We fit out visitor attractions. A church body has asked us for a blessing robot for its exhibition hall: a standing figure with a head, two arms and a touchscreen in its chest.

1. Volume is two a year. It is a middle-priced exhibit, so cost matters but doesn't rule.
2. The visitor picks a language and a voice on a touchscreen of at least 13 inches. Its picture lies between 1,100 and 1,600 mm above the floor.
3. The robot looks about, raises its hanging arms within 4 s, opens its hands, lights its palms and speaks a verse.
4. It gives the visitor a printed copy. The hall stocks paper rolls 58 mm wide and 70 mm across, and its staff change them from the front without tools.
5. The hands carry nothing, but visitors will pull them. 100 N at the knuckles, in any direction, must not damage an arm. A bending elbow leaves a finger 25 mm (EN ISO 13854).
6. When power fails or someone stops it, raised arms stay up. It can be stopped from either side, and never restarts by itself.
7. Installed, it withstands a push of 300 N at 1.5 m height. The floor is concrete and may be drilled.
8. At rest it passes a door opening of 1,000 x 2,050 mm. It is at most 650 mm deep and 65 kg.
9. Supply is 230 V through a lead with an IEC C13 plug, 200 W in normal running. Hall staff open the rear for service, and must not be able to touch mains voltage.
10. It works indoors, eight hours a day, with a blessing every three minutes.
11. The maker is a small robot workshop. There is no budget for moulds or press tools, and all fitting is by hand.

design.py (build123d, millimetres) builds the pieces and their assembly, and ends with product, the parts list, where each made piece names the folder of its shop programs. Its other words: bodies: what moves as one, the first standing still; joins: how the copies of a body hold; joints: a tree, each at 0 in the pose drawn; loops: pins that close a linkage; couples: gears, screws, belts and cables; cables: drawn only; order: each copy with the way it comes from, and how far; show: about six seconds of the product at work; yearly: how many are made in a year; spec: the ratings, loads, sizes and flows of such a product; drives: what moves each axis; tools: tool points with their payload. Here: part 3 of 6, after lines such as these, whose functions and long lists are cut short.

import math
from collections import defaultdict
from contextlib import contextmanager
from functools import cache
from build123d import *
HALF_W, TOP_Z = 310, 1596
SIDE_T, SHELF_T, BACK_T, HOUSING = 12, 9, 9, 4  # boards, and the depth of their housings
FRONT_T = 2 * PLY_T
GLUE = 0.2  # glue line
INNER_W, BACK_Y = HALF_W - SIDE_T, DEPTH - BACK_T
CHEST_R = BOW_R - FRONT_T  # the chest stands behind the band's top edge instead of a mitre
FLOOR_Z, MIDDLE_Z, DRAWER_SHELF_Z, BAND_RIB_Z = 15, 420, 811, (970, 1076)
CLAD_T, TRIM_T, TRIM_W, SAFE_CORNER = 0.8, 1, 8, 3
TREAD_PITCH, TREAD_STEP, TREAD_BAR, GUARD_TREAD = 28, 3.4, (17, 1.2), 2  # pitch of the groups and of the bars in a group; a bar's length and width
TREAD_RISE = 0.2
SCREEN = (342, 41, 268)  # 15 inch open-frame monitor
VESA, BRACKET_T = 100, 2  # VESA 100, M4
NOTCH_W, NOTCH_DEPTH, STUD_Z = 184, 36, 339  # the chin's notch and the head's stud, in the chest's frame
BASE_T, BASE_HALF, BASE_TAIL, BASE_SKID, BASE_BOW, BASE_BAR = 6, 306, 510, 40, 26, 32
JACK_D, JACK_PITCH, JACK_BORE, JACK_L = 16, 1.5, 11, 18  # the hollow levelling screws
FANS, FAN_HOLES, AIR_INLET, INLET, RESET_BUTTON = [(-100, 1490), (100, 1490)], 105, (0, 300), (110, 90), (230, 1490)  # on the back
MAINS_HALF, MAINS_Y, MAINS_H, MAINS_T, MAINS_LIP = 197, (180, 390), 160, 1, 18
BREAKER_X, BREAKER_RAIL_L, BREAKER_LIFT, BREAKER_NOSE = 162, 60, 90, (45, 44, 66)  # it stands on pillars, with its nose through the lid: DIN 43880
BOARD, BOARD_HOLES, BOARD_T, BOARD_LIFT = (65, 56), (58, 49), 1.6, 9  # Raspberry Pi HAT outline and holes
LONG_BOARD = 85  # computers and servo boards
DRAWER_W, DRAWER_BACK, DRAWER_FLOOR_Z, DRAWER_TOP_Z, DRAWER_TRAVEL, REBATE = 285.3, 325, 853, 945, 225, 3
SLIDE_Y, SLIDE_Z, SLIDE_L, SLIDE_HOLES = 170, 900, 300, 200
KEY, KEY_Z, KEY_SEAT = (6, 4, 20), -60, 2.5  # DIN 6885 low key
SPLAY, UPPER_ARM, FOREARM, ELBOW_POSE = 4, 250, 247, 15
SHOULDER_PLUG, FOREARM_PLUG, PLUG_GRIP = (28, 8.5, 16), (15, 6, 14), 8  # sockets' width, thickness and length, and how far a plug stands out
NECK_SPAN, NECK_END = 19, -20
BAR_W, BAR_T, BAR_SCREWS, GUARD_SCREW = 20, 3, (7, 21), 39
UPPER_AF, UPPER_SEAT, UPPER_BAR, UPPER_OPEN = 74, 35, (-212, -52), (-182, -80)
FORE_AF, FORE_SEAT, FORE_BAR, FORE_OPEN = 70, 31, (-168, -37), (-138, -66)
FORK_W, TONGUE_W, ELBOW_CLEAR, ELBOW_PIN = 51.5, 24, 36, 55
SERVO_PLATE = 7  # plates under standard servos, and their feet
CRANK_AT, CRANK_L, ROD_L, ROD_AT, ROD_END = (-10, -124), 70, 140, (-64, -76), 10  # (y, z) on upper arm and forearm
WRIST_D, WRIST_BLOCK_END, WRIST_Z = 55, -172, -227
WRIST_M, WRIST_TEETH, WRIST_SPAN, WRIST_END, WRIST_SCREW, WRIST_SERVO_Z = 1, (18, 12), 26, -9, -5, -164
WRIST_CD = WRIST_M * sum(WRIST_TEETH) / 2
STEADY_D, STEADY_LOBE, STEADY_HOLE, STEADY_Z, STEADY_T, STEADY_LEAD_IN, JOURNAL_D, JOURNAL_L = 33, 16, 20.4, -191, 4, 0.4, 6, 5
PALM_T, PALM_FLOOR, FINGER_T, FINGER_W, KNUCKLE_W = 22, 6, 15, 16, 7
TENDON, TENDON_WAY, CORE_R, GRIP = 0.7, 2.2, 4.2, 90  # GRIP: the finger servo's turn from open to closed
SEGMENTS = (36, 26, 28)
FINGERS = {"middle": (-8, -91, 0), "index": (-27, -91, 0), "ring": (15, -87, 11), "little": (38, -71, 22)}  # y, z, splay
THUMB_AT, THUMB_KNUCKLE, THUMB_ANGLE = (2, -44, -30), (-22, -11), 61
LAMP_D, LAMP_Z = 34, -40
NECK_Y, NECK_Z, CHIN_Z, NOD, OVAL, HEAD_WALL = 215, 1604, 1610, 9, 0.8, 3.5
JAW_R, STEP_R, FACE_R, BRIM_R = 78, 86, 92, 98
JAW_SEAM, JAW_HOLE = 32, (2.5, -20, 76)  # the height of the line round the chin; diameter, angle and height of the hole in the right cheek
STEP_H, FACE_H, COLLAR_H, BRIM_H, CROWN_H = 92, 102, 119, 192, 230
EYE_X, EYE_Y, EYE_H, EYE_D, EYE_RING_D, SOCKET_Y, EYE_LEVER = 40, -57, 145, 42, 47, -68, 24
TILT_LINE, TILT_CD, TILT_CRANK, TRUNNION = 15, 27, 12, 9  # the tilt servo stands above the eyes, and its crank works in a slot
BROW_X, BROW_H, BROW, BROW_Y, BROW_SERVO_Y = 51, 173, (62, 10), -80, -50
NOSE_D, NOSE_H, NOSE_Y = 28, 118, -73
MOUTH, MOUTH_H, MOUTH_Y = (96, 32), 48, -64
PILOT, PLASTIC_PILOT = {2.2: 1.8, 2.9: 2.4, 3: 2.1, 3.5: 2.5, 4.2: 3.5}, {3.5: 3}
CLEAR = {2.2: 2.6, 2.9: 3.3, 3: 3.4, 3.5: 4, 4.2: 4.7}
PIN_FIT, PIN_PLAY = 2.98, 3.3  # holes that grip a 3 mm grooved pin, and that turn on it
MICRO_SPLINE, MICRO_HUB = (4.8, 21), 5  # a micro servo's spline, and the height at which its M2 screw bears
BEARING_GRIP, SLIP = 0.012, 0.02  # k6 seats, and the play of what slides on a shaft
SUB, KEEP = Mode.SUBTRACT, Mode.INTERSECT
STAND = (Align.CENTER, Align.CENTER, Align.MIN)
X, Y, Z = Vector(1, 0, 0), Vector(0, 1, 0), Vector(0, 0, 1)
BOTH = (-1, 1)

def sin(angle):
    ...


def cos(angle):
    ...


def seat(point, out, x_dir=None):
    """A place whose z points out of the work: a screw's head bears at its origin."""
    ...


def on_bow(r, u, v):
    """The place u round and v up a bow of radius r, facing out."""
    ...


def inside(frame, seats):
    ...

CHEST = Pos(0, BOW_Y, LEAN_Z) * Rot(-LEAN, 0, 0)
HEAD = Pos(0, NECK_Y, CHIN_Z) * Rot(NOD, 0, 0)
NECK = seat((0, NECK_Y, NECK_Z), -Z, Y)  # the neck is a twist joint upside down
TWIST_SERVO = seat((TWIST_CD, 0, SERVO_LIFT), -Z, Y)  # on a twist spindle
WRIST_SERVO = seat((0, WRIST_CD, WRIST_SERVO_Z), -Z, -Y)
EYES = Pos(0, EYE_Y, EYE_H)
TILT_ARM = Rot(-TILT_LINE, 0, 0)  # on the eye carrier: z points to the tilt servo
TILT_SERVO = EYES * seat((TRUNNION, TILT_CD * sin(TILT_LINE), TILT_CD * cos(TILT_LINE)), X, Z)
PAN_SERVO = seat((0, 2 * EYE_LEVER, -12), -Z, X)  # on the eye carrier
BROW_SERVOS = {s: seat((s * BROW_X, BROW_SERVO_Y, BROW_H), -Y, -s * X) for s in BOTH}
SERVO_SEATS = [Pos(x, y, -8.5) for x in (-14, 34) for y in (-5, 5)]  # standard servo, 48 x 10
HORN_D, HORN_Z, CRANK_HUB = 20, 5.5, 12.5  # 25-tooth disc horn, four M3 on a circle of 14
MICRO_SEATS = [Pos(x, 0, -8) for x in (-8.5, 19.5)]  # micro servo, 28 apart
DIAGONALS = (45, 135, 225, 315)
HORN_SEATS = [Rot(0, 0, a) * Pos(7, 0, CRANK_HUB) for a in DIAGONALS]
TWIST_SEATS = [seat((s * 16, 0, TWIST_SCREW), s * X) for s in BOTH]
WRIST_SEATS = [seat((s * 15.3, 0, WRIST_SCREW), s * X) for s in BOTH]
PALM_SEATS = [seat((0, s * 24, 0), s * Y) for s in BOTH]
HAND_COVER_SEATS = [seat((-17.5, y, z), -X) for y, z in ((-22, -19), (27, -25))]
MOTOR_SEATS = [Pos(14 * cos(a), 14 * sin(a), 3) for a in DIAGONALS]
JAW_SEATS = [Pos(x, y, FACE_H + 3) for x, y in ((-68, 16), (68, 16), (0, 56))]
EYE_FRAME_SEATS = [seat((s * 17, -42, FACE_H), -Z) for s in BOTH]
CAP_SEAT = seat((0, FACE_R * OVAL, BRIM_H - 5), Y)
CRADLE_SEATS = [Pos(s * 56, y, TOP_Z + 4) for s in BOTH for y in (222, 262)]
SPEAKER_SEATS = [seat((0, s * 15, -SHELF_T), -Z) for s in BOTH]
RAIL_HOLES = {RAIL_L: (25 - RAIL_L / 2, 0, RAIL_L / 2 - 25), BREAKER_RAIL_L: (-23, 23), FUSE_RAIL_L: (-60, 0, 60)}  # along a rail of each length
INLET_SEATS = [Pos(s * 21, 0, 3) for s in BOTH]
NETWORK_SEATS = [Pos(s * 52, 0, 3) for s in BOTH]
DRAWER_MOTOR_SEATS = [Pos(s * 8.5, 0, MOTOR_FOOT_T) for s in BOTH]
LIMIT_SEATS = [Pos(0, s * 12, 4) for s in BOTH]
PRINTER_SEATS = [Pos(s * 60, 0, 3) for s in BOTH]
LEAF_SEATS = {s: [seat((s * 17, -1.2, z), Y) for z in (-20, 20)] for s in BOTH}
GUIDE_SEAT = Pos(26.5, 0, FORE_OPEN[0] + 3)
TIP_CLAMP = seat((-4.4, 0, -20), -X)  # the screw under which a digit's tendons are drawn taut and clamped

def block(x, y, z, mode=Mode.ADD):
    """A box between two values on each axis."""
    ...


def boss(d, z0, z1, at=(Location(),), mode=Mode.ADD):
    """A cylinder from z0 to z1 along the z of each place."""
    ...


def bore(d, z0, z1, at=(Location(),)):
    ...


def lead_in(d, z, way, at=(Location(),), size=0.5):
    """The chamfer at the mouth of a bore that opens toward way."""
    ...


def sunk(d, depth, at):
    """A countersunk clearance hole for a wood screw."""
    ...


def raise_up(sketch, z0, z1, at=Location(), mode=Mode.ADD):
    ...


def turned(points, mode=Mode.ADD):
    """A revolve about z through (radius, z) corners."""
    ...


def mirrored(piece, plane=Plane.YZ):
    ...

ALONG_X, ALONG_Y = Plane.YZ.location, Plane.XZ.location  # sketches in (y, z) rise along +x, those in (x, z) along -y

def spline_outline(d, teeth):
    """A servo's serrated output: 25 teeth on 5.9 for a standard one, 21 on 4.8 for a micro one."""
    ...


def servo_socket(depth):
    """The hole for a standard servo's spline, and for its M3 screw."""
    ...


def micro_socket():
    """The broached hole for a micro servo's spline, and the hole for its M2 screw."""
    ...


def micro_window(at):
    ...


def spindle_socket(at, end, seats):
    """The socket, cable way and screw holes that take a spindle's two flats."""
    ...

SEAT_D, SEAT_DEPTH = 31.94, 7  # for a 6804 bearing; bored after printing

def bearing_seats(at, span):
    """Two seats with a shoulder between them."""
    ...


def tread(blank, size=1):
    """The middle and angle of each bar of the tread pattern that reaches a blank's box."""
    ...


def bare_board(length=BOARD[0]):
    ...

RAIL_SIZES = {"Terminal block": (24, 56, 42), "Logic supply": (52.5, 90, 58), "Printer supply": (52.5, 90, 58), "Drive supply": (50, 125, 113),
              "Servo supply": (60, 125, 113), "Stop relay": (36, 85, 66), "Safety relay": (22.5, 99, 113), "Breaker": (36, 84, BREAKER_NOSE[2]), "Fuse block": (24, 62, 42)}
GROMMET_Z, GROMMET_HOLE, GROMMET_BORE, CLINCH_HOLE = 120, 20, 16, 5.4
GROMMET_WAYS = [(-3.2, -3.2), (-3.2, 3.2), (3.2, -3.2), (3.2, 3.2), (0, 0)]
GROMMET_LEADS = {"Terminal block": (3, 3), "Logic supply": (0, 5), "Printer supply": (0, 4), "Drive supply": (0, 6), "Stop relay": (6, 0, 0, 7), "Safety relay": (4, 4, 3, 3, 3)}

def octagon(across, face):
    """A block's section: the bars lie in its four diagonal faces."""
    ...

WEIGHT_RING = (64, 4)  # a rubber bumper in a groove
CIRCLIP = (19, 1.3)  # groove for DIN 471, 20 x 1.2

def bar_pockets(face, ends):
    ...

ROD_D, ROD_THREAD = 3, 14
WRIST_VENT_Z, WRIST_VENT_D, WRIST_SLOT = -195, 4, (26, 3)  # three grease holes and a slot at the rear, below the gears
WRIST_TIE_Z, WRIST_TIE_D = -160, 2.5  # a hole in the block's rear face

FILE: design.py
def make_wrist_tube():
    at = Pos(0, 0, WRIST_Z)
    with BuildPart() as part:
        raise_up(octagon(FORE_AF, FORE_SEAT), WRIST_BLOCK_END, FORE_OPEN[0])
        chamfer(part.edges().group_by(Axis.Z)[0], 1.5)
        turned([(0, WRIST_Z), (WRIST_D / 2 - 2, WRIST_Z), (WRIST_D / 2, WRIST_Z + 2), (WRIST_D / 2, WRIST_BLOCK_END - 6), (WRIST_D / 2 + 5, WRIST_BLOCK_END), (0, WRIST_BLOCK_END)])
        bar_pockets(FORE_SEAT, FORE_BAR)
        bearing_seats(at, WRIST_SPAN)
        bore(SEAT_D + 0.5, WRIST_Z + WRIST_SPAN, STEADY_Z)
        bore(STEADY_D + 2 * GLUE, STEADY_Z, FORE_OPEN[0])
        bore(STEADY_LOBE + 2 * GLUE, STEADY_Z, WRIST_SERVO_Z, [Pos(0, WRIST_CD)])
        bore(8, STEADY_Z, STEADY_Z - 4, [Pos(0, WRIST_CD)])
        with Locations(WRIST_SERVO):
            block((-10.3, 30.3), (-10.3, 10.3), (0.5, -39), SUB)
            block((-17.3, 37.3), (-10.3, 10.3), (-8.5, -39), SUB)
        block((-22, 22), (-7, 7), (WRIST_SERVO_Z - 8, FORE_OPEN[0]), SUB)
        bore(PILOT[2.9], 0, -11, [*WRIST_SERVO_SEATS, GUIDE_SEAT])
        bore(WRIST_VENT_D, 0, WRIST_D, [seat((0, 0, WRIST_VENT_Z), out) for out in (-X, -Y, X)])
        with BuildSketch(Plane.XZ):
            with Locations((0, WRIST_VENT_Z)):
                SlotOverall(*WRIST_SLOT)
        extrude(amount=-WRIST_D, mode=SUB)
        bore(WRIST_TIE_D, 0, -6, [seat((0, FORE_AF / 2, WRIST_TIE_Z), Y)])
    return part.part


GUIDE_X, GUIDE_BEND, GUIDE_SLOPE, GUIDE_WAY, GUIDE_TURN = (15, 2), 6, 60, 4, WRIST_SERVO_Z + 1.5


def guide_line():
    """(x, z) of the tendons' way: its mouth, then the start, corner and end of each of its two bends."""
    reach = GUIDE_BEND * math.tan(math.radians(GUIDE_SLOPE / 2))
    first = Vector(GUIDE_X[0], GUIDE_TURN - reach)
    slope = Vector(-sin(GUIDE_SLOPE), -cos(GUIDE_SLOPE))
    second = first + slope * (GUIDE_X[0] - GUIDE_X[1]) / sin(GUIDE_SLOPE)
    return [Vector(GUIDE_X[0], GUIDE_SEAT.position.Z), first + Y * reach, first, first + slope * reach, second - slope * reach, second, second - Y * reach]


def make_tendon_guide():
    """Leads the tendons past the wrist servo and into the spindle's bore, round two smooth bends"""
    mouth, a, _, b, c, _, d = guide_line()
    top, under = FORE_OPEN[0], WRIST_SERVO_Z - 0.6
    with BuildPart() as part:
        with BuildSketch(Plane.XZ):
            Polygon((10.6, mouth.Y), (31, mouth.Y), (31, top), (21.7, top), (21.7, under - 7), (14, under - 7), (6, d.Y), (-1.2, d.Y), (-1.2, under - 6), (5, under), (10.6, under), align=None)
        extrude(amount=6.7, both=True)
        with BuildLine(Plane.XZ) as way:
            RadiusArc((a.X, a.Y), (b.X, b.Y), GUIDE_BEND)
            Line((b.X, b.Y), (c.X, c.Y))
            RadiusArc((c.X, c.Y), (d.X, d.Y), -GUIDE_BEND)
        with BuildSketch(Plane.XY.offset(a.Y)):
            with Locations((a.X, 0)):
                Circle(GUIDE_WAY / 2)
        sweep(path=way.line, mode=SUB)
        bore(GUIDE_WAY, a.Y, mouth.Y, [Pos(mouth.X, 0)])
        lead_in(GUIDE_WAY, mouth.Y, 1, [Pos(mouth.X, 0)], 1.2)
        bore(CLEAR[2.9], 0, -3, [GUIDE_SEAT])
    return part.part


WRIST_SERVO_SEATS = [WRIST_SERVO * s * Pos(0, 0, -2.5) * Rot(180, 0, 0) for s in SERVO_SEATS]  # from the lugs' other side
HUB_D, HUB_T, HUB_TONGUE = 48, 10, (11, 16.5, 8)
HUB_WINDOW_W, HUB_WINDOW_Z = 14, (-11.5, -24)  # on the palm's side: the tendons are threaded through it


def make_wrist_hub():
    """z = 0 is the end of the wrist tube."""
    palm = Pos(0, 0, -FOREARM - WRIST_Z)
    with BuildPart() as part:
        boss(HUB_D, -1, -1 - HUB_T)
        chamfer(part.edges().filter_by(GeomType.CIRCLE).sort_by(Axis.Z)[0], 2)
        block((-HUB_TONGUE[0], HUB_TONGUE[0]), (-HUB_TONGUE[1], HUB_TONGUE[1]), (-HUB_T, palm.position.Z - HUB_TONGUE[2]))
        spindle_socket(Location(), WRIST_END, WRIST_SEATS)
        block((0, HUB_TONGUE[0]), (-HUB_WINDOW_W / 2, HUB_WINDOW_W / 2), HUB_WINDOW_Z, SUB)
        bore(PILOT[4.2], 0, -18, inside(palm, PALM_SEATS))
    return part.part


# A guard lies flat on the bars and is rolled through a quarter turn between them.


def guard_place(face, u, v):
    """The place u round a guard from the middle of its arc on +y; face is its middle surface's distance from the limb's axis at the bars."""
    r = face - BAR_W / 2
    quarter = math.pi * r / 2
    turn, rest = divmod(u + quarter / 2, quarter + BAR_W)
    along = min(rest, quarter)
    arc = Rot(0, 0, 90 * turn) * Pos(0, BAR_W / math.sqrt(2)) * Rot(0, 0, math.degrees(along / r) - 45)
    return arc * seat((along - rest, r, v), Y, -X)


def guard_spec(name):
    """Middle surface, half length, height, screws (d, u, v) and the window's (half width, depth)."""
    face, (z0, z1), ends, hole, window = {
        "upper": (UPPER_SEAT + BAR_T + CLAD_T / 2, UPPER_OPEN, UPPER_BAR, CLEAR[2.9], None),
        "front": (FORE_SEAT + BAR_T + CLAD_T / 2, FORE_OPEN, FORE_BAR, CLEAR[2.9], (15, 41)),
        "rear": (FORE_SEAT - CLAD_T / 2, FORE_OPEN, FORE_BAR, PILOT[2.9], None)}[name]
    quarter = math.pi * (face - BAR_W / 2) / 2
    half = quarter / 2 + BAR_W - 4 if name == "rear" else 1.5 * quarter + BAR_W - 1
    screws = [(hole, s * (quarter + BAR_W) / 2, z) for s in BOTH for z in (ends[0] + GUARD_SCREW, ends[1] - GUARD_SCREW)]
    return face, half, (z0 + 0.5, z1 - 0.5), screws, window


def guard_blank(name):
    face, half, (z0, z1), screws, window = guard_spec(name)
    with BuildSketch() as blank:
        with Locations((0, (z0 + z1) / 2)):
            RectangleRounded(2 * half, z1 - z0, SAFE_CORNER)
        if window:
            with Locations((0, z1)):
                Rectangle(2 * window[0], 2 * window[1], mode=SUB)
    return blank.sketch


def guard_tread(name):
    """The bars that would lie under screw heads, or under the forearm's rear bars, aren't drawn"""
    face, half, heights, screws, window = guard_spec(name)
    length = GUARD_TREAD * TREAD_BAR[0]

    def clear(u, v, angle):
        return all(math.dist((u + k * length / 8 * cos(angle), v + k * length / 8 * sin(angle)), s[1:]) > 5 for s in screws for k in range(-4, 5))

    bars = [bar for bar in tread(guard_blank(name), GUARD_TREAD) if name == "rear" or clear(*bar)]
    return bars, math.pi * (face - BAR_W / 2) / 4 - 1 if name == "rear" else half


def guard_band(face, u0, u1, faces=(-CLAD_T / 2, CLAD_T / 2)):
    """The section of a guard from u0 to u1, between two heights over its middle surface."""
    quarter = math.pi * (face - BAR_W / 2) / 2
    knots = sorted(s * (quarter / 2 + k) for s in BOTH for k in (0, BAR_W))
    stops = [u0, *[k for k in knots if u0 < k < u1], u1]

    def at(u, side):
        return (guard_place(face, u, 0) * Pos(0, 0, faces[side > 0])).position

    with BuildSketch() as band:
        with BuildLine():
            for side in BOTH:
                for a, b in zip(stops, stops[1:]):
                    if abs(abs(a + b) - quarter - BAR_W) < BAR_W:
                        Line(at(a, side), at(b, side))
                    else:
                        ThreePointArc(at(a, side), at((a + b) / 2, side), at(b, side))
            for u in (u0, u1):
                Line(at(u, -1), at(u, 1))
        make_face()
    return band.sketch


def guard(name):
    face, half, (z0, z1), screws, window = guard_spec(name)
    bars, patterned = guard_tread(name)
    with BuildPart() as part:
        raise_up(guard_band(face, -half, half), z0, z1)
        with BuildPart():
            with Locations(*[guard_place(face, u, v) * Rot(0, 0, angle) for u, v, angle in bars]):
                Box(GUARD_TREAD * TREAD_BAR[0], GUARD_TREAD * TREAD_BAR[1], 8)
            raise_up(guard_band(face, -patterned, patterned, (0, CLAD_T / 2 + TREAD_RISE)), z0, z1, mode=KEEP)
        if window:
            corners = [(guard_place(face, s * window[0], 0) * Pos(0, 0, lift)).position for s, lift in ((-1, -8), (1, -8), (1, 12), (-1, 12))]
            with BuildSketch(Plane.XY.offset(z1 - window[1])):
                Polygon(*corners, align=None)
            extrude(amount=window[1], dir=Z, mode=SUB)
        bore(screws[0][0], -2, 2, [guard_place(face, u, v) for d, u, v in screws])
        with BuildSketch(mode=Mode.PRIVATE) as corner:
            Rectangle(2 * SAFE_CORNER, 2 * SAFE_CORNER, align=Align.MIN)
            Circle(SAFE_CORNER, mode=SUB)
        for s in BOTH:
            for e, v in ((-1, z0 + SAFE_CORNER), (1, z1 - SAFE_CORNER)):
                raise_up(corner.sketch, -2, 2, guard_place(face, s * (half - SAFE_CORNER), v) * Rot(0, 0, math.degrees(math.atan2(e, s)) - 45), SUB)
    return part.part


def make_upper_guard():
    return guard("upper")


def make_forearm_guard():
    return guard("front")


def make_forearm_rear_guard():
    return guard("rear")


# ---------------------------------------------------------------- hand

PIN_AXIS = [seat((0, 0, 0), Y)]

KNUCKLE_GAP = FINGER_T / 2 + 0.4


def finger_bar(z0, z1, at=Location()):
    with BuildSketch() as section:
        RectangleRounded(FINGER_T, FINGER_W, 5)
    raise_up(section.sketch, z0, z1, at)


@cache
def knuckle(length):
    """A length of finger that ends in a fork; the pin's axis is y, and the finger lies above it."""
    with BuildPart() as part:
        finger_bar(-FINGER_T / 2, length)
        with BuildSketch(Plane.XZ):
            with Locations((0, length / 2)):
                SlotCenterToCenter(length, FINGER_T + 0.2, rotation=90)
        extrude(amount=FINGER_W, both=True, mode=KEEP)
        block((-FINGER_T, FINGER_T), (-KNUCKLE_W / 2, KNUCKLE_W / 2), (-FINGER_T, KNUCKLE_GAP), SUB)
        bore(PIN_FIT, -FINGER_W, FINGER_W, PIN_AXIS)
    return part.part


def tendon_way(z0, z1, at=Location()):
    bore(TENDON_WAY, z0, z1, [at])


def tongue():
    """The end of a segment that turns in a fork. The tendons run in its groove, and its square heel stops the finger straight."""
    r = FINGER_T / 2 - 0.3
    with BuildSketch(Plane.XZ) as side:
        Circle(r)
        Polygon((0, 0), (0, r), (-r, KNUCKLE_GAP - 0.1), (-r, -KNUCKLE_GAP), (r, -KNUCKLE_GAP), (r, 0), align=None)
    extrude(side.sketch.faces(), KNUCKLE_W / 2 - 0.3, both=True)
    with BuildSketch(Plane.XZ) as groove:
        with Locations((0, 1)):
            Rectangle(FINGER_T, 2 * KNUCKLE_GAP + 2)
        Circle(CORE_R, mode=SUB)
    extrude(groove.sketch.faces(), TENDON_WAY / 2 + 0.1, both=True, mode=SUB)
    bore(PIN_PLAY, -FINGER_W, FINGER_W, PIN_AXIS)


def segment(length):
    with BuildPart() as part:
        add(Pos(0, 0, -length) * knuckle(length - KNUCKLE_GAP))
        tongue()
        tendon_way(-KNUCKLE_GAP, -length)
    return part.part


def make_finger_root():
    return segment(SEGMENTS[0])


def make_finger_middle():
    return segment(SEGMENTS[1])


def make_finger_tip():
    with BuildPart() as part:
        for z, shrink, r in ((-KNUCKLE_GAP, 0, 5), (-SEGMENTS[2] + 11, 1, 5.5), (-SEGMENTS[2] + 3, 4, 4.8), (-SEGMENTS[2], 9, 2.5)):
            with BuildSketch(Plane.XY.offset(z)):
                RectangleRounded(FINGER_T - shrink, FINGER_W - shrink, r)
        loft()
        tongue()
        tendon_way(-KNUCKLE_GAP, -16)
        bore(3, -FINGER_T, FINGER_T, [seat((0, 0, -15), X)])
        bore(4.8, 0, 5, [TIP_CLAMP])
        bore(PILOT[2.2], 0, -7.2, [TIP_CLAMP])
    return part.part


KNUCKLES = {name: Pos(0, y, z) * Rot(splay, 0, 0) for name, (y, z, splay) in FINGERS.items()}
THUMB_FORK = Pos(0, *THUMB_KNUCKLE) * Rot(-THUMB_ANGLE, 0, 0)  # on the thumb's base, whose pin is z
THUMB_BARREL, THUMB_LUG, THUMB_GROOVE = 8, 6, (-4.6, 0.4)


def make_thumb_base():
    with BuildPart() as part:
        add(THUMB_FORK * knuckle(19))
        with BuildSketch(Plane.YZ):
            Polygon((0, THUMB_BARREL), (-9, THUMB_BARREL), (-17, 0), (-12, -THUMB_BARREL), (0, -THUMB_BARREL), align=None)
        extrude(amount=FINGER_T / 2, both=True)
        boss(FINGER_T, -THUMB_BARREL, THUMB_BARREL)
        block((-10, 10), (-8, 10), (-THUMB_BARREL, -20), SUB)
        bore(PIN_PLAY, -THUMB_BARREL, THUMB_BARREL)
        turned([(CORE_R, THUMB_GROOVE[0]), (KNUCKLE_GAP, THUMB_GROOVE[0]), (KNUCKLE_GAP, THUMB_GROOVE[1]), (CORE_R, THUMB_GROOVE[1])], SUB)
        tendon_way(0, 18, THUMB_FORK)
    return part.part


PALM_OUTLINE = [(-24, 8), (-24, -6), (-36, -12), (-36, -78), (12, -78), (17, -69), (34, -62), (40, -56), (40, -30), (33, -13), (24, -6), (24, 8)]
PALM_ROOM = [(-16, -13), (-16, -25), (-31, -25), (-31, -68), (0, -72), (14, -66), (22, -56), (35, -51), (35, -32), (21, -32), (21, -13)]


@cache
def make_left_palm():
    half = PALM_T / 2
    thumb = [Pos(*THUMB_AT)]
    with BuildPart() as part:
        with BuildSketch(Plane.YZ) as outline:
            Polygon(*PALM_OUTLINE, align=None)
            fillet(outline.vertices(), 3)
        extrude(amount=half, both=True)
        chamfer(part.edges().group_by(Axis.X)[-1], 2.5)
        for at in KNUCKLES.values():
            add(at * knuckle(26))
        for s in BOTH:
            z = (s * (THUMB_BARREL + 0.3), s * (THUMB_BARREL + THUMB_LUG))
            boss(13, *z, thumb)
            with Locations(*thumb):
                block((-6.5, 6.5), (0, 12), z)
        block((-half, half), (-HUB_TONGUE[1] - 0.2, HUB_TONGUE[1] + 0.2), (-HUB_TONGUE[2] - 0.1, 9), SUB)
        with BuildSketch(Plane.YZ.offset(-half)) as room:
            Polygon(*PALM_ROOM, align=None)
            fillet(room.vertices(), 2)
        extrude(amount=half + PALM_FLOOR, dir=X, mode=SUB)
        bore(11, 0, -16)
        for at in KNUCKLES.values():
            tendon_way(0, 30, at)
        tendon_way(FINGER_T / 2, 16, Pos(*THUMB_AT) * seat((0, 0, sum(THUMB_GROOVE) / 2), Y))
        bore(PIN_FIT, -20, 20, thumb)
        bore(CLEAR[4.2], 0, -8, PALM_SEATS)
        bore(LAMP_D, half - 2.5, half, [seat((0, 0, LAMP_Z), X)])
        bore(5, 0, half, [seat((0, 0, LAMP_Z), X)])
        bore(PILOT[2.9], 0, -15, HAND_COVER_SEATS)
    return part.part


def make_right_palm():
    return mirrored(make_left_palm())


COVER_X = (-20, -14)
HAND_SENSOR_AT = (-16, -29, -76)


@cache
def make_left_hand_cover():
    """A flat plate with a rounded edge, on two posts over the tendons, with a lip round the sensor."""
    with BuildPart() as part:
        with BuildSketch(Plane.YZ.offset(COVER_X[0])) as outline:
            Polygon((-24, 0), (-36, -16), (-36, -67), (8, -72), (38, -54), (38, -26), (24, 0), align=None)
            fillet(outline.vertices(), 6)
        extrude(amount=COVER_X[1] - COVER_X[0], dir=X)
        fillet(part.edges().group_by(Axis.X)[0], 3.5)
        boss(9, -1, -6.5, HAND_COVER_SEATS)
        y, z = HAND_SENSOR_AT[1:]
        block((COVER_X[0] + 1, COVER_X[1]), (y - 6, y + 6), (z + 9, z + 18))
        with BuildSketch(Plane.XZ.offset(7 - y)) as lip:  # wraps the sensor
            Polygon((COVER_X[0], z + 16), (COVER_X[0] - 3, z + 10), (COVER_X[0] - 3, z - 11), (COVER_X[1], z - 11), (COVER_X[1], z + 16), align=None)
            fillet(lip.vertices().group_by(Axis.Y)[0].sort_by(Axis.X)[0], 2.5)
        extrude(amount=-16.5)
        block((HAND_SENSOR_AT[0] - 4.6, -10), (y - 8, y + 7.1), (z + 9, z - 9), SUB)
        bore(CLEAR[2.9], 0, -7, HAND_COVER_SEATS)
        bore(6.2, 0, 4, HAND_COVER_SEATS)
    return part.part


def make_right_hand_cover():
    return mirrored(make_left_hand_cover())


# ---------------------------------------------------------------- head

NECK_IN_HEAD = HEAD.inverse() * NECK
NECK_SEAT = TWIST_SEATS[1]
STUD, STUD_SEAT = CHEST * on_bow(CHEST_R, 0, STUD_Z), 13  # the bolt that draws the cradle to the chest


def oval(points, dome=None):
    """A revolve through (radius, height) corners, flattened front to back; dome is the (index, middle point) of sides that are arcs."""
    with BuildPart() as part:
        with BuildSketch(Plane.XZ):
            with BuildLine():
                for k, (a, b) in enumerate(zip(points, points[1:] + points[:1])):
                    ThreePointArc(a, dome[k], b) if dome and k in dome else Line(a, b)
            make_face()
        revolve(axis=Axis.Z.reverse())
    return scale(Rot(0, 0, 90) * part.part, (1, OVAL, 1), about=(0, 0, 0), mode=Mode.PRIVATE)


def make_jaw():
    w = HEAD_WALL
    shape = oval([(0, 0), (20, 0), (66, 11), (JAW_R, 30), (JAW_R, STEP_H - 4), (JAW_R + 3, STEP_H), (STEP_R, STEP_H + 1), (STEP_R, FACE_H), (0, FACE_H)], {1: (44, 3), 2: (74.5, 19)})
    room = oval([(0, w), (20, w), (64, 14), (JAW_R - w, 31), (JAW_R - w, FACE_H + 1), (0, FACE_H + 1)], {1: (44, 6.5), 2: (71.5, 21)})
    seam = oval([(JAW_R - 0.5, JAW_SEAM), (JAW_R + 1, JAW_SEAM - 1.2), (JAW_R + 1, JAW_SEAM + 1.8)])
    with BuildPart() as part:
        add(shape - room)
        with BuildPart(mode=Mode.PRIVATE) as ribs:
            for a in DIAGONALS[:2]:
                with Locations(Rot(0, 0, a)):
                    block((-JAW_R, JAW_R), (-1.5, 1.5), (2, 15))
            add(shape, mode=KEEP)
        add(ribs.part)
        boss(36, -1.5, -24, [NECK_IN_HEAD])
        spindle_socket(NECK_IN_HEAD, NECK_END, [NECK_SEAT])
        bore(24, 0, -0.2, [NECK_IN_HEAD])
        add(seam, mode=SUB)
        bore(JAW_HOLE[0], JAW_R / 2, JAW_R, [Rot(0, 0, JAW_HOLE[1]) * seat((0, 0, JAW_HOLE[2]), X)])
        with BuildSketch(Plane.XZ.offset(-MOUTH_Y)):
            with Locations((0, MOUTH_H)):
                RectangleRounded(MOUTH[0] + 14, MOUTH[1] + 12, 2)
        extrude(amount=-22)
        block((-MOUTH[0] / 2 - 0.2, MOUTH[0] / 2 + 0.2), (MOUTH_Y, MOUTH_Y + 14), (MOUTH_H - MOUTH[1] / 2 - 0.2, MOUTH_H + MOUTH[1] / 2 + 0.2), SUB)
        block((-MOUTH[0] / 2 + 4, MOUTH[0] / 2 - 4), (MOUTH_Y, MOUTH_Y + 23), (MOUTH_H - MOUTH[1] / 2 + 4, MOUTH_H + MOUTH[1] / 2 - 4), SUB)
        boss(12, -3, -16, JAW_SEATS)
        bore(PILOT[2.9], -3, -13, JAW_SEATS)
    return part.part


EYE_AXES = [seat((s * EYE_X, SOCKET_Y, EYE_H), -Y, X) for s in BOTH]
EYE_BLEND = (62, 26)  # diameter and depth of a rim's foot
NOSE_AXIS = seat((0, NOSE_Y, NOSE_H), -Y, X)


def make_face_shell():
    shape = oval([(0, FACE_H), (BRIM_R - 2, FACE_H), (BRIM_R, FACE_H + 2), (BRIM_R, COLLAR_H - 4), (FACE_R, COLLAR_H), (FACE_R, BRIM_H), (0, BRIM_H)])
    room = oval([(0, FACE_H + 3), (FACE_R - HEAD_WALL, FACE_H + 3), (FACE_R - HEAD_WALL, BRIM_H + 1), (0, BRIM_H + 1)])
    with BuildPart() as part:
        add(shape)
        with BuildSketch(Plane.YZ):
            with Locations((0, COLLAR_H)):
                RectangleRounded(22, 26, 9)
        extrude(amount=BRIM_R - 0.5, both=True)
        for place in EYE_AXES:  # the eyes' rims blend into the face
            with Locations(place * Pos(0, 0, -EYE_BLEND[1])):
                Cone(EYE_BLEND[0] / 2, EYE_RING_D / 2 + 2.5, EYE_BLEND[1], align=STAND)
        add(room, mode=SUB)
        boss(EYE_RING_D + 5, 0, -3, EYE_AXES)
        bore(EYE_RING_D + 0.6, 0, 12, EYE_AXES)
        bore(EYE_D + 2, 0, -30, EYE_AXES)
        bore(8, 0, 30, list(BROW_SERVOS.values()))
        bore(NOSE_D + 0.4, 0, 12, [NOSE_AXIS])
        bore(10, 0, -6, [NOSE_AXIS])
        with BuildSketch(Plane.XY.offset(FACE_H)):
            with Locations((0, 12)):
                RectangleRounded(100, 64, 20)
        extrude(amount=4, mode=SUB)
        bore(CLEAR[2.9], 0, -3, JAW_SEATS + EYE_FRAME_SEATS)
        bore(CLEAR[2.9], 1, -4, [CAP_SEAT])
    return part.part


def make_head_cap():
    w, lip = HEAD_WALL, FACE_R - HEAD_WALL - 0.4
    shape = oval([(0, CROWN_H), (BRIM_R - 4, BRIM_H + 13), (BRIM_R - 4, BRIM_H), (lip, BRIM_H), (lip, BRIM_H - 9), (lip - 7, BRIM_H - 9), (lip - 7, BRIM_H + 14), (0, CROWN_H - w)],
                 {0: (50, CROWN_H - 6), 1: (BRIM_R, BRIM_H + 6), 6: (45, CROWN_H - w - 5.3)})
    with BuildPart() as part:
        add(shape)
        bore(PILOT[2.9], 0, -11, [CAP_SEAT])
    return part.part


def make_nose():
    """Translucent, and hollow for its lamp."""
    r = NOSE_D / 2
    with BuildPart() as part:
        with BuildSketch(Plane.XZ):
            with BuildLine():
                Polyline((0, 5 + r - 2), (0, 5 + r))
                CenterArc((0, 5), r, 0, 90)
                Polyline((r, 5), (r, 0), (3, 0), (3, 3), (2.55, 3), (2.55, 12), (0, 14), (0, 5 + r - 2))
            make_face()
        revolve(axis=Axis.Z)
    return part.part


def make_eye_ring():
    with BuildPart() as part:
        turned([(19.7, -2), (EYE_D / 2 + 0.85, -2), (EYE_D / 2 + 0.85, 0), (EYE_RING_D / 2, 0), (EYE_RING_D / 2, 3), (EYE_RING_D / 2 - 1, 4), (19.2, 4), (19.2, 0)])
    return part.part


LENS_SEAT = seat((0, -16, 0), -Y, X)
LEVER_Z = (-9, -6)


def make_eyeball():
    """The pin's axis is z; the carrier's arm reaches in from behind."""
    with BuildPart() as part:
        Sphere(EYE_D / 2, rotation=(90, 0, 0))
        block((-25, 25), (10, 25), (-25, 25), SUB)
        with BuildSketch(Plane.XY.offset(LEVER_Z[0])):
            with Locations((0, EYE_LEVER / 2)):
                SlotCenterToCenter(EYE_LEVER, 8, rotation=90)
        extrude(amount=3)
        boss(7, LEVER_Z[0], LEVER_Z[1] + 2.5, [Pos(0, EYE_LEVER)])
        with BuildSketch():
            Circle(5)
            Polygon((-4.6, -2), (4.6, -2), (14, 11), (-14, 11), align=None)
        extrude(amount=2.3, both=True, mode=SUB)
        bore(PIN_FIT, -9, 25)
        bore(PILOT[2.9], -10, 0, [Pos(0, EYE_LEVER)])
        bore(20.2, 0, 6, [LENS_SEAT])
        bore(2.2, 0, 6, [LENS_SEAT * Rot(0, 0, a + b) * Pos(13, 0) for a in (0, 180) for b in (-30, 0, 30)])
    return part.part


def make_eye_lens():
    with BuildPart() as part:
        turned([(0, 0), (10, 0), (10, 2.6), (9.4, 3.2), (6.4, 3.2), (6, 4), (3, 4.8), (0, 5)])
    return part.part


def make_eye_carrier():
    """The tilt axis is x, through both eyes; its two cheeks turn on pins in the eye frame."""
    with BuildPart() as part:
        with BuildSketch():
            with Locations((0, 27)):
                RectangleRounded(2 * EYE_X + 7, 10, 3)
            with Locations((5.5, 2 * EYE_LEVER - 7)):
                RectangleRounded(38, 34, 3)
            with Locations(*[(s * EYE_X, 13) for s in BOTH]):
                SlotCenterToCenter(26, 7.5, rotation=90)
        extrude(amount=2, both=True)
        for start, end in ((-TRUNNION - 5, -TRUNNION - 0.3), (TRUNNION + 0.3, TRUNNION + 8.5)):
            with BuildSketch(Plane.YZ.offset(start)):
                Circle(5.5)
                Polygon((0, -4), (24, -2), (24, 4), (0, 4), align=None)
            extrude(amount=end - start)
        with BuildSketch(Plane(TILT_ARM * ALONG_X).offset(TRUNNION + 5.5)):
            with Locations((0, 8.5)):
                SlotCenterToCenter(17, 8, rotation=90)
            with Locations((0, TILT_CD - TILT_CRANK + 0.8)):
                SlotCenterToCenter(2.4, PIN_PLAY, rotation=90, mode=SUB)
        extrude(amount=3)
        bore(PIN_PLAY, -20, 20, [seat((0, 0, 0), X)])
        micro_window(PAN_SERVO)
        bore(PIN_PLAY, -2, 2, [Pos(s * EYE_X, 0) for s in BOTH])
    return part.part


TIE_Z = LEVER_Z[0] - 3.3


def make_eye_tie_bar():
    with BuildPart() as part:
        with BuildSketch():
            SlotCenterToCenter(2 * EYE_X, 7.5)
            with Locations((0, 3.5)):
                SlotCenterToCenter(8, 8.5, rotation=90)
                SlotCenterToCenter(8, 3.3, rotation=90, mode=SUB)
            with Locations(*[(s * EYE_X, 0) for s in BOTH]):
                Circle(1.6, mode=SUB)
        extrude(amount=3)
    return part.part


def micro_crank(length):
    """z = 0 is the servo's face."""
    with BuildPart() as part:
        with BuildSketch(Plane.XY.offset(0.6)):
            with Locations((0, length / 2)):
                SlotCenterToCenter(length, 8.5, rotation=90)
        extrude(amount=MICRO_HUB - 0.6)
        micro_socket()
        bore(PIN_FIT, 0, MICRO_HUB, [Pos(0, length)])
    return part.part


def make_eye_crank():
    return micro_crank(EYE_LEVER)


def make_tilt_crank():
    return micro_crank(TILT_CRANK)


def make_eye_frame():
    """A post for the eyes' pivot and the tilt servo, with a cross plate for the eyebrows' servos."""
    floor, plate, top = FACE_H + 3, BROW_SERVO_Y + 10, TILT_SERVO.position.Z + 23
    pivot = [EYES * seat((0, 0, 0), X)]
    with BuildPart() as part:
        block((-23, 23), (-62, -36), (floor, floor + 7))
        with BuildSketch(Plane.YZ.offset(-6)):
            Polygon((-62, floor), (-46, floor), (-46, BROW_H - 17), (plate, BROW_H - 11), (plate, top), (-60, top), (-62, EYE_H), align=None)
        extrude(amount=5, dir=X)
        boss(9, -TRUNNION, TRUNNION, pivot)
        block((-63, 63), (plate, plate + 4), (BROW_H - 8.5, BROW_H + 9))
        for at in (TILT_SERVO, *BROW_SERVOS.values()):
            micro_window(at)
        bore(PIN_FIT, -TRUNNION, TRUNNION, pivot)
        bore(PILOT[2.9], -3, -11, EYE_FRAME_SEATS)
    return part.part


@cache
def make_right_eyebrow():
    """z = 0 is its servo's face, and +x points to the nose."""
    reach = BROW_SERVO_Y - BROW_Y
    with BuildPart() as part:
        boss(7.4, 0.5, reach + 3)
        with BuildSketch(Plane.XY.offset(reach)):
            with Locations((13, -5.5)):
                SlotOverall(*BROW)
        extrude(amount=4)
        micro_socket()
        bore(4.2, MICRO_HUB, reach + 4)
    return part.part


def make_left_eyebrow():
    return mirrored(make_right_eyebrow(), Plane.XZ)


def make_neck_cradle():
    """Lies in the cabinet's top; it holds the neck's bearings and, below them, its servo."""
    servo = NECK * TWIST_SERVO
    level = servo.position.Z - 11
    with BuildPart() as part:
        with BuildSketch(Plane.XY.offset(TOP_Z)):
            with Locations((0, 240)):
                RectangleRounded(124, 62, 6)
        extrude(amount=4)
        boss(42, 0, NECK_SPAN, [NECK])
        boss(22, -FRONT_T - GLUE, -STUD_SEAT - 9, [STUD])
        block((-10, 10), (NECK_Y - 32, NECK_Y - 17), (NECK_Z - NECK_SPAN, TOP_Z))
        bearing_seats(NECK, NECK_SPAN)
        block((-44, 44), (NECK_Y + 40, NECK_Y + 45), (TOP_Z, level))
        for s in BOTH:
            block((s * 40, s * 44), (NECK_Y + 13, NECK_Y + 45), (TOP_Z, level))
        block((-44, 44), (NECK_Y + 13, NECK_Y + 45), (level + 2.5, level + 2.5 + SERVO_PLATE))
        with Locations(servo):
            block((-10.3, 30.3), (-10.3, 10.3), (1, -39), SUB)
        block((-40, 40), (NECK_Y, NECK_Y + 40), (level + 2.5, level - 1), SUB)
        bore(35, NECK_SPAN, NECK_Z - level, [NECK])
        bore(PILOT[2.9], 0, -10, NECK_SERVO_SEATS)
        bore(8.5, 0, -STUD_SEAT, [STUD])
        with BuildSketch(Plane(STUD).offset(-STUD_SEAT)):
            RegularPolygon(6.7, 6, major_radius=False)
        extrude(amount=-12, mode=SUB)
        sunk(3, 4, CRADLE_SEATS)
    return part.part


NECK_SERVO_SEATS = [NECK * TWIST_SERVO * s * Pos(0, 0, -2.5) * Rot(180, 0, 0) for s in SERVO_SEATS]


# ---------------------------------------------------------------- bought parts


NETWORK_PORTS = (-32, -16, 0, 16, 32)


def pan_screw(d, length):
    """Tapping screw with a pan head."""
    with BuildPart() as part:
        turned([(0, -length), (0.1 * d, -length), (d / 2, 0.8 * d - length), (d / 2, 0), (0.95 * d, 0), (0.95 * d, 0.48 * d), (0.62 * d, 0.83 * d), (0, 0.83 * d)])
        for a in (0, 90):
            with Locations(Rot(0, 0, a)):
                block((-0.45 * d, 0.45 * d), (-0.1 * d, 0.1 * d), (0.4 * d, d), SUB)
    return part.part


def wood_screw(d, length):
    with BuildPart() as part:
        turned([(0, -length), (0.04 * d, -length), (d / 2, 1.2 * d - length), (d / 2, -d / 2), (d, 0), (0, 0)])
    return part.part


def socket_screw(d, length, head, height, key, crown=0.9):
    with BuildPart() as part:
        turned([(0, -length), (0.38 * d, -length), (d / 2, 0.12 * d - length), (d / 2, 0), (head / 2, 0), (head / 2, height * (2 * crown - 0.9)), (head / 2 * crown, height), (0, height)])
        with BuildSketch(Plane.XY.offset(height)):
            RegularPolygon(key / 2, 6, major_radius=False)
        extrude(amount=-0.55 * height, mode=SUB)
    return part.part


def cap_screw(d, length):
    head, key = {2: (3.8, 1.5), 3: (5.5, 2.5), 4: (7, 3), 5: (8.5, 4), 6: (10, 5)}[d]
    return socket_screw(d, length, head, d, key)


def button_screw(d, length):
    return socket_screw(d, length, 1.9 * d, 0.55 * d, {3: 2, 4: 2.5, 6: 4}[d], 0.55)


def make_shoulder_screw():
    """ISO 7379; its nut stops on the shoulder, so it can't pinch the elbow's fork."""
    with BuildPart() as part:
        add(socket_screw(5, ELBOW_PIN + 9.5, 10, 4.5, 3))
        boss(6 - SLIP, 0, -ELBOW_PIN)
    return part.part


def make_ring_tag():
    """A crimped ring terminal for M4, its barrel left off"""
    return ring(8.5, 4.3, 0.8)


def make_dowel():
    with BuildPart() as part:
        boss(4, 0, 16)
        chamfer(part.edges().filter_by(GeomType.CIRCLE), 0.4)
    return part.part


def make_circlip():
    with BuildPart() as part:
        with BuildSketch():
            with Locations((-0.5, 0)):
                Circle(11.6)
            with Locations((11.2, 0)):
                RectangleRounded(4.6, 9, 1.5)
                Rectangle(8, 1.5, mode=SUB)
            Circle(CIRCLIP[0] / 2, mode=SUB)
        extrude(amount=1.2)
    return part.part


def make_clinch_nut():
    with BuildPart() as part:
        boss(7.9, 0, 2)
        boss(CLINCH_HOLE, -0.9, 0)
        bore(4, -1, 2)
    return part.part


def make_grommet(unit):
    """z = 0 is the outer face of its sheet; the web lies outside it."""
    hole, bore_r, rim = GROMMET_HOLE / 2, GROMMET_BORE / 2, GROMMET_HOLE / 2 + 1.5
    with BuildPart() as part:
        turned([(0, 2), (rim, 2), (rim, 0), (hole, 0), (hole, -MAINS_T), (hole + 0.8, -MAINS_T), (hole - 0.5, -MAINS_T - 2.5), (bore_r, -MAINS_T - 2.5), (bore_r, 0), (0, 0)])
        for d, way in zip(GROMMET_LEADS[unit], GROMMET_WAYS):
            if d:
                bore(d + 0.2, 2, -MAINS_T - 2.5, [Pos(*way)])
    return part.part


def loom_socket(width, thick, length):
    """It lies on y = 0; its wires leave at z = 0."""
    with BuildPart() as part:
        block((-width / 2, width / 2), (0, thick), (0, length))
        block((1 - width / 2, width / 2 - 1), (0.8, thick - 0.8), (length - 6, length), SUB)
        block((-1.5, 1.5), (thick, thick + 0.8), (length - 3, length - 1))
    return part.part


def loom_plug(width, thick, length):
    """As it sits in its socket, with its latch over the catch."""
    with BuildPart() as part:
        block((-width / 2, width / 2), (0.2, thick), (length, length + PLUG_GRIP))
        block((1.1 - width / 2, width / 2 - 1.1), (0.9, thick - 0.9), (length - 5.8, length))
        block((-2, 2), (thick + 1, thick + 1.8), (length - 4.6, length + PLUG_GRIP))
        block((-2, 2), (thick, thick + 1), (length + PLUG_GRIP - 2, length + PLUG_GRIP))
        block((-2, 2), (thick + 0.3, thick + 1), (length - 4.6, length - 3.1))
    return part.part


def make_network_switch():
    with BuildPart() as part:
        block((-45, 45), (-22, 22), (0, 24))
        block((-59, 59), (-8, 8), (0, 3))
        for x in NETWORK_PORTS:
            block((x - 6, x + 6), (-5, 5), (22, 24), SUB)
        sunk(3, 3, NETWORK_SEATS)
    return part.part


def make_weld_stud():
    """ISO 13918, M4 x 16."""
    with BuildPart() as part:
        boss(5.5, 0, 0.8)
        boss(4, 0, 16)
    return part.part


def set_screw(d, length):
    with BuildPart() as part:
        turned([(0, -length), (0.38 * d, -length), (d / 2, 0.12 * d - length), (d / 2, 0), (0, 0)])
        with BuildSketch():
            RegularPolygon(d / 4, 6, major_radius=False)
        extrude(amount=-0.39 * d, mode=SUB)
    return part.part


def hex_nut(d, across, height):
    with BuildPart() as part:
        with BuildSketch():
            RegularPolygon(across / 2, 6, major_radius=False)
            Circle(d / 2, mode=SUB)
        extrude(amount=height)
    return part.part


def lock_nut(d):
    across, hexagon, height = {4: (7, 3.2, 5), 5: (8, 4.7, 6.2), 6: (10, 5.2, 7)}[d]
    with BuildPart() as part:
        add(hex_nut(d, across, hexagon))
        boss(0.9 * across, hexagon, height)
        bore(d, 0, height)
    return part.part


def ring(outside, hole, length, flange=None):
    with BuildPart() as part:
        boss(outside, 0, length)
        if flange:
            boss(flange[0], 0, flange[1])
        if hole:
            bore(hole, 0, length)
    return part.part


def grooved_pin(d, length):
    """ISO 8745; the three ridges that bite into the plastic aren't drawn"""
    with BuildPart() as part:
        boss(d, 0, length)
        chamfer(part.edges().filter_by(GeomType.CIRCLE), 0.3)
    return part.part


def hex_bolt(d, length):
    with BuildPart() as part:
        with BuildSketch():
            RegularPolygon(6.5, 6, major_radius=False)
        extrude(amount=5.3)
        boss(d, 0, -length)
    return part.part


BEARINGS = {"6004": (20, 27, 42, 12), "6804": (20, 23.8, 32, 7), "6902": (15, 19.2, 28, 7)}


def inner_ring(name):
    hole, race, outside, width = BEARINGS[name]
    return ring(race, hole, width)


def outer_ring(name):
    hole, race, outside, width = BEARINGS[name]
    return ring(outside, race + 0.1, width)


def make_wing_nut():
    with BuildPart() as part:
        turned([(0, 0), (8, 0), (6.4, 10.4), (0, 10.4)])
        with BuildSketch(Plane.XZ):
            for s in BOTH:
                Polygon((s * 5, 3.7), (s * 7.4, 3.7), (s * 15.6, 10.4), (s * 20, 18.4), (s * 13.6, 20.8), (s * 5, 10.4), align=None)
        extrude(amount=1.6, both=True)
        bore(8, 0, 21)
    return part.part


def make_nail():
    with BuildPart() as part:
        turned([(0, -8), (0.7, -6.5), (0.7, 0), (1.9, 0), (1.6, 0.8), (0, 1.2)])
    return part.part


def make_bumper_ring():
    with BuildPart() as part:
        Torus(sum(WEIGHT_RING) / 2, WEIGHT_RING[1] / 2)
    return part.part


def make_key():
    with BuildPart() as part:
        with BuildSketch(Plane.YZ):
            SlotOverall(KEY[2] - 0.1, KEY[0] - 0.02, rotation=90)
        extrude(amount=KEY[1])
    return part.part


FOOT_H, FOOT_STUD = FLOOR_Z - BASE_T, 12


def make_foot():
    with BuildPart() as part:
        turned([(0, 0), (18, 0), (18, 3), (8, 5), (0, 5)])
        with BuildSketch(Plane.XY.offset(5)):
            RegularPolygon(6.5, 6, major_radius=False)
        extrude(amount=FOOT_H - 5)
        boss(6, FOOT_H, FOOT_H + FOOT_STUD)
    return part.part


def make_levelling_screw():
    """An M10 anchor goes down its bore; z = 0 is the floor."""
    with BuildPart() as part:
        turned([(0, 0), (JACK_D / 2 - 1, 0), (JACK_D / 2, 1), (JACK_D / 2, JACK_L), (0, JACK_L)])
        with BuildSketch(Plane.XY.offset(JACK_L)):
            RegularPolygon(9.5, 6, major_radius=False)
        extrude(amount=6)
        bore(JACK_BORE, 0, JACK_L + 6)
    return part.part


def make_servo_case():
    """Standard size; z = 0 is its face, and the output is on the origin."""
    with BuildPart() as part:
        block((-10, 30), (-10, 10), (-38, 0))
        fillet(part.edges().filter_by(Axis.Z), 1.5)
        block((-17, 37), (-9.5, 9.5), (-11, -8.5))
        bore(4, 0, -2.5, SERVO_SEATS)
        bore(8.1, 0, -8)
    return part.part


def make_servo_output():
    with BuildPart() as part:
        boss(8, -7.95, 0)
        raise_up(spline_outline(5.9, 25), 0, 4)
        bore(3, 4, -4)
    return part.part


def make_servo_horn():
    """z = 0 is the servo's face."""
    with BuildPart() as part:
        boss(9, 0.5, HORN_Z)
        boss(HORN_D, HORN_Z - 3, HORN_Z)
        servo_socket(HORN_Z)
        bore(3, 0, -CRANK_HUB, HORN_SEATS)
    return part.part


def make_micro_servo_case():
    with BuildPart() as part:
        block((-6, 17), (-6, 6), (-26, -4))
        boss(11.6, -4, 0)
        block((-10.5, 21.5), (-5.8, 5.8), (-10, -8))
        bore(2.4, 0, -2, MICRO_SEATS)
        bore(5.6, 0, -6)
    return part.part


def make_micro_servo_output():
    with BuildPart() as part:
        boss(5.5, -5.95, 0)
        raise_up(spline_outline(*MICRO_SPLINE), 0, 3.5)
        bore(2, 3.5, -2)
    return part.part


def gearmotor(d, gearbox, length, pilot, shaft, seats):
    with BuildPart() as part:
        boss(d, -gearbox, 0)
        boss(d - 0.8, -gearbox, 12 - length)
        boss(d - 4, 12 - length, -length)
        boss(pilot, 0, 2)
        bore(shaft + 0.1, 2, -12)
        bore(3, 0, -7, [Pos(s.position.X, s.position.Y) for s in seats])
    return part.part


def d_shaft(d, length):
    with BuildPart() as part:
        boss(d, -11.95, length)
        block((d / 2 - d / 8, d), (-d, d), (4, length), SUB)
    return part.part


def make_shoulder_motor():
    return gearmotor(36, 34, 104, 22, 8, MOTOR_SEATS)


def make_drawer_motor():
    return gearmotor(25, 25, 66, 7, 4, DRAWER_MOTOR_SEATS)


def make_rod_end():
    """The eye's axis is y; the rod screws in along z."""
    with BuildPart() as part:
        boss(9, -3, 3, PIN_AXIS)
        boss(5.8, 0, ROD_END + 5)
        bore(3.1, -3, 3, PIN_AXIS)
        bore(ROD_D, ROD_END - 5.5, ROD_END + 5)
    return part.part


def make_lamp():
    with BuildPart() as part:
        turned([(0, 0), (LAMP_D / 2 - 0.1, 0), (LAMP_D / 2 - 0.1, 2.5), (13, 4.5), (7, 5.7), (0, 6)])
    return part.part


def make_nose_led():
    with BuildPart() as part:
        turned([(0, 0), (2.9, 0), (2.9, 1), (2.5, 1), (2.5, 6.1), (1.8, 7.9), (0, 8.6)])
        block((-1.5, 1.5), (-0.25, 0.25), (-4, 0))
    return part.part


def make_mouth_matrix():
    with BuildPart() as part:
        block((-MOUTH[0] / 2, MOUTH[0] / 2), (-MOUTH[1] / 2, MOUTH[1] / 2), (-13.9, -1))
        bore(2.8, -1, -1.4, list(GridLocations(4, 4, 24, 8)))
    return part.part


def make_hand_sensor():
    with BuildPart() as part:
        Box(9, 14, 17.8)
        boss(3.5, 0, 1.2, [seat((0, -7, -2), -Y)])
    return part.part


def make_home_switch():
    with BuildPart() as part:
        boss(12, -34, 0)
        boss(15, 0, 9)
    return part.part


def make_limit_switch():
    with BuildPart() as part:
        block((-4, 4), (-17, 17), (0, 4))
        block((-4, 4), (-6, 6), (0, 31))
        sunk(3, 4, LIMIT_SEATS)
    return part.part


def make_ranger():
    """z = 0 is the back of its disc."""
    with BuildPart() as part:
        block((-10, 10), (-22.5, 22.5), (-1.6, 0))
        boss(16, 0, 11.5, [Pos(0, s * 13) for s in BOTH])
        bore(12, 9, 11.5, [Pos(0, s * 13) for s in BOTH])
        block((-7, 7), (-15, 15), (-4, -1.6))
    return part.part


def make_optical_sensor():
    with BuildPart() as part:
        block((-6.5, 6.5), (-14.8, 14.8), (-6.5, 6.9))
    return part.part


def make_loudspeaker():
    with BuildPart() as part:
        for z, w, d in ((0, 66, 76), (48, 64, 72), (76, 55, 60), (86, 47, 50)):
            with BuildSketch(Plane.XY.offset(z)) as section:
                Rectangle(w, d)
                chamfer(section.vertices(), 6)
        loft()
        cone = [seat((0, 36, 48), Y)]  # at the rear
        bore(42, 3, -4, cone)
        boss(14, -4, -2, cone)
        bore(4, -SHELF_T, -SHELF_T - 10, SPEAKER_SEATS)
    return part.part


def make_touchscreen():
    """z = 0 is its back."""
    with BuildPart() as part:
        block((-SCREEN[0] / 2, SCREEN[0] / 2), (-SCREEN[2] / 2, SCREEN[2] / 2), (20, SCREEN[1] + 1.8))
        block((-130, 130), (-105, 105), (0, 20))
        block((-152, 152), (-114, 114), (SCREEN[1] + 1, SCREEN[1] + 2), SUB)
        bore(4, 0, 9, list(GridLocations(VESA, VESA, 2, 2)))
    return part.part


def make_printer():
    with BuildPart() as part:
        block((-52, 52), (-42, 42), (0, 62))
        chamfer(part.edges().filter_by(Axis.X).group_by(Axis.Z)[-1].sort_by(Axis.Y)[0], 18)
        block((-67, 67), (-15, 15), (0, 3))
        block((-31, 31), (-18, -16), (50, 62), SUB)
        block((-31, 31), (30, 42), (30, 32), SUB)
        sunk(3, 3, PRINTER_SEATS)
    return part.part


SLIDE_T = INNER_W - DRAWER_W


def make_slide_channel():
    """z = 0 lies on the cabinet's side, x runs backward; its lugs end the travel."""
    with BuildPart() as part:
        block((-SLIDE_L / 2, SLIDE_L / 2), (-17.5, 17.5), (0, 11))
        block((-SLIDE_L / 2, SLIDE_L / 2 - 3), (-16.3, 16.3), (1.2, 9.8), SUB)
        block((-SLIDE_L / 2, SLIDE_L / 2 - 3), (-12.1, 12.1), (1.2, 11), SUB)
        for s in BOTH:
            block((SLIDE_L / 2 - 67 - DRAWER_TRAVEL, SLIDE_L / 2 - 63 - DRAWER_TRAVEL), (s * 12.1, s * 16.4), (1.2, 9.9))
        seats = [Pos(s * SLIDE_HOLES / 2, 0) for s in BOTH]
        boss(9, 0, 4.5, seats)
        bore(4, 0, 4.5, seats)
    return part.part


def make_slide_runner():
    with BuildPart() as part:
        block((-SLIDE_L / 2, SLIDE_L / 2 - 3), (-12, 12), (5, SLIDE_T))
        block((SLIDE_L / 2 - 63, SLIDE_L / 2 - 3), (-16.2, 16.2), (5, 9.7))
        block((-SLIDE_L / 2, SLIDE_L / 2), (-10.5, 10.5), (5, SLIDE_T - 4), SUB)
        bore(4, 0, SLIDE_T, [Pos(s * SLIDE_HOLES / 2 - 20, 0) for s in BOTH])
    return part.part


def hinge_leaf(way):
    """z is the pin."""
    with BuildPart() as part:
        block((way * 3.2, way * 26), (-3.2, -1.2), (-30, 30))
        for z in ((-30, -10.1), (10.1, 30)) if way < 0 else ((-10, 10),):
            boss(6, *z)
            block((0, way * 4), (-3.2, -1.2), z)
        boss(3, -30, 30) if way < 0 else bore(3.1, -10, 10)
        sunk(3, 2, LEAF_SEATS[way])
    return part.part


LOCK_L = 14


def make_lock():
    """z = 0 is the door's outer face."""
    with BuildPart() as part:
        boss(23, 0, 3)
        boss(19, 0, -LOCK_L + 0.1)
        bore(12.1, 3, -LOCK_L)
    return part.part


def make_lock_plug():
    with BuildPart() as part:
        boss(12, 3, -LOCK_L)
        block((-3.5, 3.5), (-3.5, 3.5), (-LOCK_L, -LOCK_L - 3))
        block((-3.5, 3.5), (-0.8, 0.8), (3, -6), SUB)
    return part.part


def make_lock_cam():
    with BuildPart() as part:
        block((-9, 42), (-9, 9), (0, 2))
        block((28, 42), (-9, 9), (0, LOCK_L + 2 - BACK_T - 0.1))
        block((-3.5, 3.5), (-3.5, 3.5), (0, 2), SUB)
    return part.part


FAN_SEATS = list(GridLocations(FAN_HOLES, FAN_HOLES, 2, 2))


def make_fan():
    with BuildPart() as part:
        with BuildSketch():
            RectangleRounded(120, 120, 6)
            Circle(57, mode=SUB)
            Circle(21)
            with PolarLocations(38, 7):
                Rectangle(42, 12, rotation=15)
        extrude(amount=25)
        bore(4.4, 0, 25, FAN_SEATS)
    return part.part

def make_mains_inlet():
    """IEC 60320 C14, with its switch and fuse."""
    with BuildPart() as part:
        block((-26, 26), (-29, 29), (0, 3))
        with BuildSketch():
            RectangleRounded(27.4, 47.4, 3.5)
        extrude(amount=-28)
        block((-12.2, 12.2), (-21, -4.5), (3, -14), SUB)
        block((-10, 10), (8, 21), (3, 6))
        bore(CLEAR[3], 0, -3, INLET_SEATS)
    return part.part


def make_stop_button():
    with BuildPart() as part:
        turned([(0, -45), (11.1, -45), (11.1, 0), (15, 0), (15, 10), (9, 10), (9, 18), (20, 18), (19, 26), (0, 30)])
    return part.part


def make_reset_button():
    with BuildPart() as part:
        turned([(0, -45), (11.1, -45), (11.1, 0), (15, 0), (15, 10), (11, 10), (11, 8), (0, 8)])
    return part.part


def din_rail(length):
    """EN 60715 top hat, 35 x 7.5."""
    with BuildPart() as part:
        with BuildSketch(Plane.YZ):
            Polygon((-13.5, 0), (13.5, 0), (13.5, 6.5), (17.5, 6.5), (17.5, 7.5), (12.5, 7.5), (12.5, 1), (-12.5, 1), (-12.5, 7.5), (-17.5, 7.5), (-17.5, 6.5), (-13.5, 6.5), align=None)
        extrude(amount=length / 2, both=True)
        bore(4.2, 0, 1, [Pos(x, 0) for x in RAIL_HOLES[length]])
    return part.part


def screw_at(piece, k, end):
    """Terminal k of a unit's front (-1) or rear (1) row."""
    width, length, height = RAIL_SIZES[piece]
    return Pos((k - 1.5) * min(7.5, width / 4.4), end * (length / 2 - 7), height - 10)


def rail_unit(piece):
    """A housing that clips on the rail, with a row of terminals at each end."""
    width, length, height = RAIL_SIZES[piece]
    with BuildPart() as part:
        block((-width / 2, width / 2), (-length / 2, length / 2), (3, 7.5 + height))
        for s in BOTH:
            block((-width, width), (s * (length / 2 - 14), s * length), (height - 10, height + 8), SUB)
        block((-width, width), (-17.52, 17.52), (6.5, 7.5), SUB)
        block((-width, width), (-16.9, 16.9), (0, 7), SUB)
        bore(3.5, 0, -3, [screw_at(piece, k, s) for k in range(4) for s in BOTH])
    return part.part


def make_breaker():
    """Its lever and test button are on its nose; its leads go in at the ends, under the lid."""
    (width, length, height), (nose, shoulder, _) = RAIL_SIZES["Breaker"], BREAKER_NOSE
    with BuildPart() as part:
        block((-width / 2, width / 2), (-length / 2, length / 2), (3, 7.5 + shoulder))
        block((-width / 2, width / 2), (-nose / 2, nose / 2), (7.5 + shoulder, 7.5 + height))
        block((-14, 14), (2, 9), (7.5 + height, 14.5 + height))
        boss(7, 0, 2, [Pos(0, -12, 7.5 + height)])
        block((-width, width), (-17.52, 17.52), (6.5, 7.5), SUB)
        block((-width, width), (-16.9, 16.9), (0, 7), SUB)
        bore(6, 0, -3, [Pos(a * width / 4, b * (length / 2 - 8), 7.5 + shoulder) for a in BOTH for b in BOTH])
    return part.part


def make_pillar():
    with BuildPart() as part:
        with BuildSketch():
            RegularPolygon(4, 6, major_radius=False)
        extrude(amount=BREAKER_LIFT)
        bore(4, 0, 10)
        bore(4, BREAKER_LIFT - 10, BREAKER_LIFT)
    return part.part


def module(length, parts):
    """A bought circuit board; parts are the boxes on it."""
    with BuildPart() as part:
        add(bare_board(length))
        for x, y, height in parts:
            block(x, y, (BOARD_T, BOARD_T + height))
    return part.part


def make_computer():
    return module(LONG_BOARD, [((36, 53), (y, y + 14), 15) for y in (-25, -7, 11)] + [((-25, 25), (22, 27), 8.5), ((-10, 5), (-8, 7), 6), ((-24, -15), (-28, -21), 3.2)])


def make_motor_driver():
    return module(65, [((-16, 16), (-10, 10), 12), ((-22, 22), (-27, -18), 11), ((-12, 12), (21, 26), 8.5)])
